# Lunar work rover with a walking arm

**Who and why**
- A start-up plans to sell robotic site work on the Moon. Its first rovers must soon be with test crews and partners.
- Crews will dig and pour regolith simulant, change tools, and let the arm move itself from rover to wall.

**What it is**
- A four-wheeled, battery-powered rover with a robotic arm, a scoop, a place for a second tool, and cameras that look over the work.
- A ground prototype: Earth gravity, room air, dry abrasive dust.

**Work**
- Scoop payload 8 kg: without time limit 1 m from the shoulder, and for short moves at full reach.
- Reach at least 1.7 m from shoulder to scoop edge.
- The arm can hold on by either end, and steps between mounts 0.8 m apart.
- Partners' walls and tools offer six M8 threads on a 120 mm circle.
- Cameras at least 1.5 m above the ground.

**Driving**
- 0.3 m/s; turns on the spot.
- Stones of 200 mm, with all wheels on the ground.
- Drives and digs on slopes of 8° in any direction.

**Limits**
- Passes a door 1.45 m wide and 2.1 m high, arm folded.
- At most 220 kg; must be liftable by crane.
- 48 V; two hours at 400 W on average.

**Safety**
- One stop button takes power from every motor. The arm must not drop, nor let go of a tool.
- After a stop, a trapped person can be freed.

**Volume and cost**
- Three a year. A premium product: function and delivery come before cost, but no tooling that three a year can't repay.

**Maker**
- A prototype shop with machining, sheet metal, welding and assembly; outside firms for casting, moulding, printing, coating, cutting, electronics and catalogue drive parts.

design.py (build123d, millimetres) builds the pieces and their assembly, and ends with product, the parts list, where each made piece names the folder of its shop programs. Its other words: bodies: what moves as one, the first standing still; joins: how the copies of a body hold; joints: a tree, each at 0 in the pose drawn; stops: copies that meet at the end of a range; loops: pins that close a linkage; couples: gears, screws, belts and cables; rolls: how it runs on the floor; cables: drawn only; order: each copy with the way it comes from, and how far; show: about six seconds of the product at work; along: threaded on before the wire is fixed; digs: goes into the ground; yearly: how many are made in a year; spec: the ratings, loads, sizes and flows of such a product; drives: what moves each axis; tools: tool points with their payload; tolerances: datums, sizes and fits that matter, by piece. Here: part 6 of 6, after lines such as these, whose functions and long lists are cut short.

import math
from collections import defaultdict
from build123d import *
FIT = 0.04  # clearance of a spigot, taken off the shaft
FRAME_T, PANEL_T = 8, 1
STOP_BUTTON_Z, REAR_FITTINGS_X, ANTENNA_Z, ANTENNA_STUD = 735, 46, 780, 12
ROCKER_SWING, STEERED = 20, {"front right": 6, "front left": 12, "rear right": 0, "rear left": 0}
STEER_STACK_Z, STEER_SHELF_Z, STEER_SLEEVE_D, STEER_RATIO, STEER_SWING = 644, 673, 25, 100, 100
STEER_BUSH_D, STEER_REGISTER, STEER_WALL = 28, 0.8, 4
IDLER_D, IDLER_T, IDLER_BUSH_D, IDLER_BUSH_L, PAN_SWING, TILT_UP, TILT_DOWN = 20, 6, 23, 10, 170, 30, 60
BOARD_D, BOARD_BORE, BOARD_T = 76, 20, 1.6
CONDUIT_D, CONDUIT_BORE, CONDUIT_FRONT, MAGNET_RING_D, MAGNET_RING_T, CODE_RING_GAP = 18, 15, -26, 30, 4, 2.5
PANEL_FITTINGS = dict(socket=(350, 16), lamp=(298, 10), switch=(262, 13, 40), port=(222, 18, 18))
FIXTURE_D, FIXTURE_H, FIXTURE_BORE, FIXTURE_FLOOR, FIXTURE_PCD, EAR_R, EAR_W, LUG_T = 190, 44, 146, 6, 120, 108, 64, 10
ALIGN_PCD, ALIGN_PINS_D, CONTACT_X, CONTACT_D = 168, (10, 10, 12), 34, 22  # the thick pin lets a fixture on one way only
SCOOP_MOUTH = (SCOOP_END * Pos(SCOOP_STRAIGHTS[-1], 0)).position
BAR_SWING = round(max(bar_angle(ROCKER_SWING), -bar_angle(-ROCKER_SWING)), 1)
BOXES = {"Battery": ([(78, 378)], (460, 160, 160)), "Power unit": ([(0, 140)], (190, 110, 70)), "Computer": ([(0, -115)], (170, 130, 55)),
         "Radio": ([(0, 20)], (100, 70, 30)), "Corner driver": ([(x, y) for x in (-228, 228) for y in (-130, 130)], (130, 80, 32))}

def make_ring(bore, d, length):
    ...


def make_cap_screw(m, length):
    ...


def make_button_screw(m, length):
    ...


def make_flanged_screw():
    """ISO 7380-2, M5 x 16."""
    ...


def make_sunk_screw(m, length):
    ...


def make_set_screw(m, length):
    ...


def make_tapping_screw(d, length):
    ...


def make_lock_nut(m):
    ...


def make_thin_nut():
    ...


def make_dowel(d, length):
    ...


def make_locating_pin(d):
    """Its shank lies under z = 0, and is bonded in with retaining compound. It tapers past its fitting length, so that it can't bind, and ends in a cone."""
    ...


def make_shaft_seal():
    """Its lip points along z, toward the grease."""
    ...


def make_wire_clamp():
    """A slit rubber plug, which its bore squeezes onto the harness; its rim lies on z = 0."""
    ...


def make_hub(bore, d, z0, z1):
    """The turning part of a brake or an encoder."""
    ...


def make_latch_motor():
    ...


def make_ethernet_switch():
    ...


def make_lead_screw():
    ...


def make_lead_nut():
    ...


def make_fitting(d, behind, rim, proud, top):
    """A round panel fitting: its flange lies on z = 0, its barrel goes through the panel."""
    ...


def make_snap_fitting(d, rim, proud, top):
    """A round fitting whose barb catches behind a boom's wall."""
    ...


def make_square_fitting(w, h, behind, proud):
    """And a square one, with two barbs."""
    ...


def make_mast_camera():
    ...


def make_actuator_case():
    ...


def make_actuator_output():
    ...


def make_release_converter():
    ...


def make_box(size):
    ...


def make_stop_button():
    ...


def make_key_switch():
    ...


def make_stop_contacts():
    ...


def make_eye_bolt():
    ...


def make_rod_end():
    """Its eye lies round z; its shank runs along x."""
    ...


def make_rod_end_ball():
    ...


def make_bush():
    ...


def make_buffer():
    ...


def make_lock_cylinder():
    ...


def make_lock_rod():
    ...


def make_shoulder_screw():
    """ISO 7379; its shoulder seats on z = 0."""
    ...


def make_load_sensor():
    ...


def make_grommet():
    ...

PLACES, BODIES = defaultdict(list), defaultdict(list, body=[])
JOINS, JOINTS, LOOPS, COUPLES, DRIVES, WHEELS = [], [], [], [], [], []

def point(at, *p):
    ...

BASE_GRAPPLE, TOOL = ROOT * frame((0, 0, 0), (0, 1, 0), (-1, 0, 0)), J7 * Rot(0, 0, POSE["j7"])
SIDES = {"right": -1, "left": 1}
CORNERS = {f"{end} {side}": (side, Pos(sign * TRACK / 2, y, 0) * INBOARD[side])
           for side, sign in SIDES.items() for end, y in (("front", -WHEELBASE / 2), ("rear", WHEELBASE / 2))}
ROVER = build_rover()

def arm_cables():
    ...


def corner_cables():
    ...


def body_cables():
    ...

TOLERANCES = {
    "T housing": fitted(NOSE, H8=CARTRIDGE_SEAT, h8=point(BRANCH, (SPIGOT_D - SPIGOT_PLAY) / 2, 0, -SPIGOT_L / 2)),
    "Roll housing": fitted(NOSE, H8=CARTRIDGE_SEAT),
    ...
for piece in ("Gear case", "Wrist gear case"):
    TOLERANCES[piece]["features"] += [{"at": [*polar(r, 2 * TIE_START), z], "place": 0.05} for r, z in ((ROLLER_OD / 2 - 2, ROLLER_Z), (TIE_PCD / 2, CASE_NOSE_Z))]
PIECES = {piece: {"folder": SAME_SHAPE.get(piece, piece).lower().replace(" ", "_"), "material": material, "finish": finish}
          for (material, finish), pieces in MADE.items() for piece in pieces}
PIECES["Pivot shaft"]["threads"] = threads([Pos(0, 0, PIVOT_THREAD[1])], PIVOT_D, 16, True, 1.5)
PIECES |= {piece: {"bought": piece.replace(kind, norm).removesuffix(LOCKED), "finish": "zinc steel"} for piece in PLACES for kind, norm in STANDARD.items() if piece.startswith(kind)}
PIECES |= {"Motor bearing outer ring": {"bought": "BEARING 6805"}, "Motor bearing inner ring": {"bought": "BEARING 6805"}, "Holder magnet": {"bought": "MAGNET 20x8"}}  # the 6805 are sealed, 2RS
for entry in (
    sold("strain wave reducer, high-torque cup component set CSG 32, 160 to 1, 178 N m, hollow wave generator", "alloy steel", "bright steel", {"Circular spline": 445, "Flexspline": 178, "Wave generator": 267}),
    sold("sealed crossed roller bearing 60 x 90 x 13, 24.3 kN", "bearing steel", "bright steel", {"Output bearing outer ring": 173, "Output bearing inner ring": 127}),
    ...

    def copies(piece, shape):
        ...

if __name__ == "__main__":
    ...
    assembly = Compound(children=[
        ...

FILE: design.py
        *copies("Blanking plug", make_fitting(CONTACT_D - 0.1, FIXTURE_FLOOR, 26, 3, 19)),  # Blanking plug
        *copies("Latch motor", make_latch_motor()),  # Latch motor
        *copies("Lead screw", make_lead_screw()),  # Lead screw
        *copies("Lead nut", make_lead_nut()),  # Lead nut
        *copies("Contact plug", make_fitting(CONTACT_D - 0.1, 28, 26, 8, 18)),  # Contact plug
        *copies("Contact socket", make_fitting(CONTACT_D - 0.1, FIXTURE_FLOOR, 26, 16, 19)),  # Contact socket
        *copies("Grapple camera", make_fitting(17.9, 26, 21, 4, 14)),  # Grapple camera
        *copies("Ethernet switch", make_ethernet_switch()),  # Ethernet switch
        *copies("Mast camera", make_mast_camera()),  # Mast camera
        *copies("Mast actuator case", make_actuator_case()),  # Mast actuator case
        *copies("Mast actuator output", make_actuator_output()),  # Mast actuator output
        *copies("Status lamp", make_fitting(15.9, 18, 19, 4, 14)),  # Status lamp
        *copies("Arm lamp", make_snap_fitting(PANEL_FITTINGS["lamp"][1], 13, 4, 8)),  # Arm lamp
        *copies("Service socket", make_snap_fitting(PANEL_FITTINGS["socket"][1], 20, 7, 14)),  # Service socket
        *copies("Brake release switch", make_square_fitting(*PANEL_FITTINGS["switch"][1:], 18, 6)),  # Brake release switch
        *copies("Release converter", make_release_converter()),  # Release converter
        *copies("Service port", make_square_fitting(*PANEL_FITTINGS["port"][1:], 18, 3)),  # Service port
        *copies("Battery", make_box(BOXES["Battery"][1])),  # Battery
        *copies("Power unit", make_box(BOXES["Power unit"][1])),  # Power unit
        *copies("Computer", make_box(BOXES["Computer"][1])),  # Computer
        *copies("Radio", make_box(BOXES["Radio"][1])),  # Radio
        *copies("Antenna", make_fitting(ANTENNA_STUD, 14, 40, 14, 34)),  # Antenna
        *copies("Corner driver", make_box(BOXES["Corner driver"][1])),  # Corner driver
        *copies("Stop button", make_stop_button()),  # Stop button
        *copies("Stop button contacts", make_stop_contacts()),  # Stop button contacts
        *copies("Key switch", make_key_switch()),  # Key switch
        *copies("Key switch contacts", make_stop_contacts()),  # Key switch contacts
        *copies("Charge socket", make_fitting(22, 19, 28, 8, 22)),  # Charge socket
        *copies("Charge socket nut", make_hub(22, 30, -FRAME_T - 5, -FRAME_T)),  # Charge socket nut
        *copies("Eye bolt", make_eye_bolt()),  # Eye bolt
        *copies("Rod end", make_rod_end()),  # Rod end
        *copies("Rod end ball", make_rod_end_ball()),  # Rod end ball
        *copies("Bar bush", make_bush()),  # Bar bush
        *copies("Sleeve bush", make_ring(CONDUIT_D + 0.06, BOARD_BORE - FIT, 3)),  # Sleeve bush
        *copies("Steering bush", make_ring(STEER_SLEEVE_D + 0.1, STEER_BUSH_D + FIT, 5)),  # Steering bush
        *copies("Idler bush", make_ring(IDLER_D, IDLER_BUSH_D, IDLER_BUSH_L)),  # Idler bush
        *copies("Buffer", make_buffer()),  # Buffer
        *copies("Grommet", make_grommet()),  # Grommet
        *copies("Wire clamp", make_wire_clamp()),  # Wire clamp
        *copies("Shaft seal", make_shaft_seal()),  # Shaft seal
        *copies("Lock cylinder", make_lock_cylinder()),  # Lock cylinder
        *copies("Lock rod", make_lock_rod()),  # Lock rod
        *copies("Shoulder screw", make_shoulder_screw()),  # Shoulder screw
        *copies("Wheel load sensor", make_load_sensor()),  # Wheel load sensor
        *copies("Button screw M3x6, thread lock", make_button_screw(3, 6)),  # Button screw M3x6, thread lock
        *copies("Button screw M3x8, thread lock", make_button_screw(3, 8)),  # Button screw M3x8, thread lock
        *copies("Button screw M3x10, thread lock", make_button_screw(3, 10)),  # Button screw M3x10, thread lock
        *copies("Button screw M3x12, thread lock", make_button_screw(3, 12)),  # Button screw M3x12, thread lock
        *copies("Button screw M4x8, thread lock", make_button_screw(4, 8)),  # Button screw M4x8, thread lock
        *copies("Button screw M4x10, thread lock", make_button_screw(4, 10)),  # Button screw M4x10, thread lock
        *copies("Button screw M4x12, thread lock", make_button_screw(4, 12)),  # Button screw M4x12, thread lock
        *copies("Button screw M4x16, thread lock", make_button_screw(4, 16)),  # Button screw M4x16, thread lock
        *copies("Button screw M5x12, thread lock", make_button_screw(5, 12)),  # Button screw M5x12, thread lock
        *copies("Flanged screw M5x16, thread lock", make_flanged_screw()),  # Flanged screw M5x16, thread lock
        *copies("Button screw M6x16, thread lock", make_button_screw(6, 16)),  # Button screw M6x16, thread lock
        *copies("Button screw M8x20, thread lock", make_button_screw(8, 20)),  # Button screw M8x20, thread lock
        *copies("Cap screw M3x6, thread lock", make_cap_screw(3, 6)),  # Cap screw M3x6, thread lock
        *copies("Cap screw M3x8, thread lock", make_cap_screw(3, 8)),  # Cap screw M3x8, thread lock
        *copies("Cap screw M3x12, thread lock", make_cap_screw(3, 12)),  # Cap screw M3x12, thread lock
        *copies("Cap screw M3x16, thread lock", make_cap_screw(3, 16)),  # Cap screw M3x16, thread lock
        *copies("Cap screw M3x20, thread lock", make_cap_screw(3, 20)),  # Cap screw M3x20, thread lock
        *copies("Cap screw M3x25, thread lock", make_cap_screw(3, 25)),  # Cap screw M3x25, thread lock
        *copies("Cap screw M3x30, thread lock", make_cap_screw(3, 30)),  # Cap screw M3x30, thread lock
        *copies("Cap screw M4x12, thread lock", make_cap_screw(4, 12)),  # Cap screw M4x12, thread lock
        *copies("Cap screw M4x16, thread lock", make_cap_screw(4, 16)),  # Cap screw M4x16, thread lock
        *copies("Cap screw M4x20, thread lock", make_cap_screw(4, 20)),  # Cap screw M4x20, thread lock
        *copies("Cap screw M4x25, thread lock", make_cap_screw(4, 25)),  # Cap screw M4x25, thread lock
        *copies("Cap screw M5x16, thread lock", make_cap_screw(5, 16)),  # Cap screw M5x16, thread lock
        *copies("Cap screw M5x25, thread lock", make_cap_screw(5, 25)),  # Cap screw M5x25, thread lock
        *copies("Cap screw M5x30, thread lock", make_cap_screw(5, 30)),  # Cap screw M5x30, thread lock
        *copies("Cap screw M5x50, thread lock", make_cap_screw(5, 50)),  # Cap screw M5x50, thread lock
        *copies("Cap screw M5x70, thread lock", make_cap_screw(5, 70)),  # Cap screw M5x70, thread lock

        *copies("Cap screw M5x80, thread lock", make_cap_screw(5, 80)),  # Cap screw M5x80, thread lock
        *copies("Cap screw M6x25, thread lock", make_cap_screw(6, 25)),  # Cap screw M6x25, thread lock
        *copies("Cap screw M6x35, thread lock", make_cap_screw(6, 35)),  # Cap screw M6x35, thread lock
        *copies("Cap screw M8x20, thread lock", make_cap_screw(8, 20)),  # Cap screw M8x20, thread lock
        *copies("Cap screw M8x30, thread lock", make_cap_screw(8, 30)),  # Cap screw M8x30, thread lock
        *copies("Cap screw M8x80, thread lock", make_cap_screw(8, 80)),  # Cap screw M8x80, thread lock
        *copies("Cap screw M12x50, thread lock", make_cap_screw(12, 50)),  # Cap screw M12x50, thread lock
        *copies("Cap screw M12x65, thread lock", make_cap_screw(12, 65)),  # Cap screw M12x65, thread lock
        *copies("Set screw M6x8, thread lock", make_set_screw(6, 8)),  # Set screw M6x8, thread lock
        *copies("Sunk screw M3x8, thread lock", make_sunk_screw(3, 8)),  # Sunk screw M3x8, thread lock
        *copies("Sunk screw M3x10, thread lock", make_sunk_screw(3, 10)),  # Sunk screw M3x10, thread lock
        *copies("Sunk screw M4x16, thread lock", make_sunk_screw(4, 16)),  # Sunk screw M4x16, thread lock
        *copies("Sunk screw M5x12, thread lock", make_sunk_screw(5, 12)),  # Sunk screw M5x12, thread lock
        *copies("Sunk screw M5x16, thread lock", make_sunk_screw(5, 16)),  # Sunk screw M5x16, thread lock
        *copies("Sunk screw M8x16, thread lock", make_sunk_screw(8, 16)),  # Sunk screw M8x16, thread lock
        *copies("Dowel pin 4x16", make_dowel(4, 16)),  # Dowel pin 4x16
        *copies("Locating pin 10", make_locating_pin(10)),  # Locating pin 10
        *copies("Locating pin 12", make_locating_pin(12)),  # Locating pin 12
        *copies("Lock nut M3", make_lock_nut(3)),  # Lock nut M3
        *copies("Lock nut M4", make_lock_nut(4)),  # Lock nut M4
        *copies("Lock nut M5", make_lock_nut(5)),  # Lock nut M5
        *copies("Lock nut M8", make_lock_nut(8)),  # Lock nut M8
        *copies("Tapping screw 4.2x13", make_tapping_screw(4.2, 13)),  # Tapping screw 4.2x13
        *copies("Tapping screw 2.9x13", make_tapping_screw(2.9, 13)),  # Tapping screw 2.9x13
        *copies("Thin nut M12", make_thin_nut()),  # Thin nut M12
    ])

product = {
    "name": "With robot arm",
    "yearly": 3,
    "pieces": PIECES,
    "tolerances": TOLERANCES,
    # The arm can let go at either end, and take the stowed tool off its magnets. Here each stays in one body with what holds it
    "bodies": dict(BODIES),
    "joins": JOINS,  # pressed bearing rings sit on k5 and in N7 seats, which are drawn at their nominal size
    # The arm's ranges are those of its joints: within them the controller must keep the arm off itself and the rover.
    "joints": JOINTS,
    "loops": LOOPS,
    "couples": COUPLES,  # the teeth of the bought reducers and the threads of the lead screws are left plain
    "stops": [{"joint": "differential", "at": sign * BAR_SWING, "between": ["Differential bar-1", f"Buffer-{k}"]} for k, sign in enumerate(SIDES.values(), 1)],
    # The size 32 gear, the largest that a barrel takes, lasts at 281 N m at this speed (178 at 2000 rpm); its motor gives 298 through it without end.
    # A full scoop is 5 litres, or 8 kg. It is dug and lifted within 1.1 m of the shoulder, which then needs 279 N m at most; elbow 228, wrist 58.
    # Level and stretched out, the bare arm needs 279. With the scoop (322 empty, 465 full) base roll and shoulder work briefly between rated and peak; their brakes hold 720.
    # The differential is locked while the arm works: the rover then stands on at least 15 degrees in digging, and stretched out on 16 empty, 13 half full and 9.7 full, forward being the worst.
    # It drives unlocked, with the arm drawn in, and stands on 10 degrees any way. The wheels' load sensors stop the arm before a wheel lifts.
    # Hung from its tool grapple and level, the arm asks 315 N m of the wrist; from a wall, a step of 1 m sideways asks 181 of the tool roll.
    "drives": DRIVES,
    "tools": [{"on": "Scoop back-1", "at": point(TOOL, 0, 60, SCOOP_MOUTH.X - 70), "payload_kg": 8}],
    "rolls": {"along": [0, -1, 0], "wheels": WHEELS},
    "digs": ["Scoop lip-1", "Scoop back-1", "Scoop side-1", "Hanger side-1", "Lip bar-1"],
    # Rails. 48 V 40 A: battery -> fuse, precharge and two contactors in the power unit -> a fuse each for the four corner drivers (20 A), the arm (12 A) and the mast (3 A).
    # Every motor hangs on this rail, those of both latches and of the mast too.
    # 24 V 10 A: the power unit's converter -> computer, radio, mast cameras, the arm's logic, cameras, lamps and panel (fused 3 A), the wheels' brakes and load sensors,
    # and the differential lock's release valve (8 W), which the power unit switches with the wheels' brakes: without power it is locked.
    # The key switch wakes the power unit, and the charge socket reaches the battery through it; the radio has its antenna on the rear frame.
    # The stop button's two NC contacts are in series with the contactors' coils, whose 24 V pole feeds the wheels' brakes: all drives fall dead, brakes close, latches stay put.
    # After a stop the guarded switch on the boom, while held, sends 24 V through the release converter as 48 V down the RELEASE core. The boards live on 24 V:
    # the one chosen on the console or the service port shorts its motor and opens its brake, so that this joint alone gives way, slowly.
    # Each corner driver has three cables through pivot and beam: steering motor (7 A peak) and its encoder; wheel motor (6 A peak), its brake and encoder; the leg's load sensor.
    # The arm's harness is three strands of loose, fine-stranded PTFE cores, from the fixture's contacts from driver board to driver board, through every cable sleeve:
    # two of 2 x 1 mm2 for 48 V and return, and one with 24 V, RELEASE, CAN and two Ethernet pairs. Their crimped contacts are threaded first, then clicked into the plugs.
    # In each joint they hang slack between two clamps and wind round each other, so that no sheath and no crimp is twisted.
    # The Ethernet pairs have an in-line plug beside each board; they link the two grapples' switches, which serve a camera and a contact plug each.
    # Each driver board feeds its own motor (8 A peak) and brake, and reads the Hall sensors, the motor's optical ring and the output's magnet ring.
    # Latch motor and lamps hang on their grapple's contact plug; the boom's panel on a keyed power plug of the upper roll's board; the fixture's contacts on power unit and computer.
    # The mast's actuators have their own drivers, on 48 V and CAN from the power unit; the mast cameras hang on the computer, through the pan actuator's bore.
    # A cable of many cores is drawn as one sheath, those to the boom's panel as two leads each, and none with its plug or its slack
    "cables": arm_cables() + corner_cables() + body_cables(),
    "order": ROVER.steps,
    "show": [
        {"move": {f"{name} steering": -angle for name, angle in STEERED.items()}, "seconds": 0.5},
        {"move": {"roll": 400, "mast tilt": 50}, "seconds": 1},
        {"move": {"shoulder": 88, "elbow": 2, "wrist": -4, "tool roll": 186}, "seconds": 1.5},
        {"move": {"shoulder": 91, "elbow": 4, "wrist": 35}, "seconds": 1},
        {"move": {"shoulder": 85, "elbow": 14, "wrist": 101}, "seconds": 1},
        {"move": {"shoulder": 10, "elbow": 0, "wrist": 20, "base roll": 20, "upper roll": 20, "forearm roll": -20, "mast tilt": 15, "mast pan": -30,
                  **{f"{name} steering": 30 if "front" in name else -30 for name in CORNERS}}, "seconds": 1.5},
        {"move": {"shoulder": 0, "wrist": 0, "tool roll": 0, "base roll": 0, "upper roll": 0, "forearm roll": 0, "mast tilt": 0, "mast pan": 0,
                  **{f"{name} steering": 0 for name in CORNERS}}, "seconds": 1.5}],
    "spec": {"grams": 194000, "volts": 48, "watts": 400, "run_hours": 2},
}
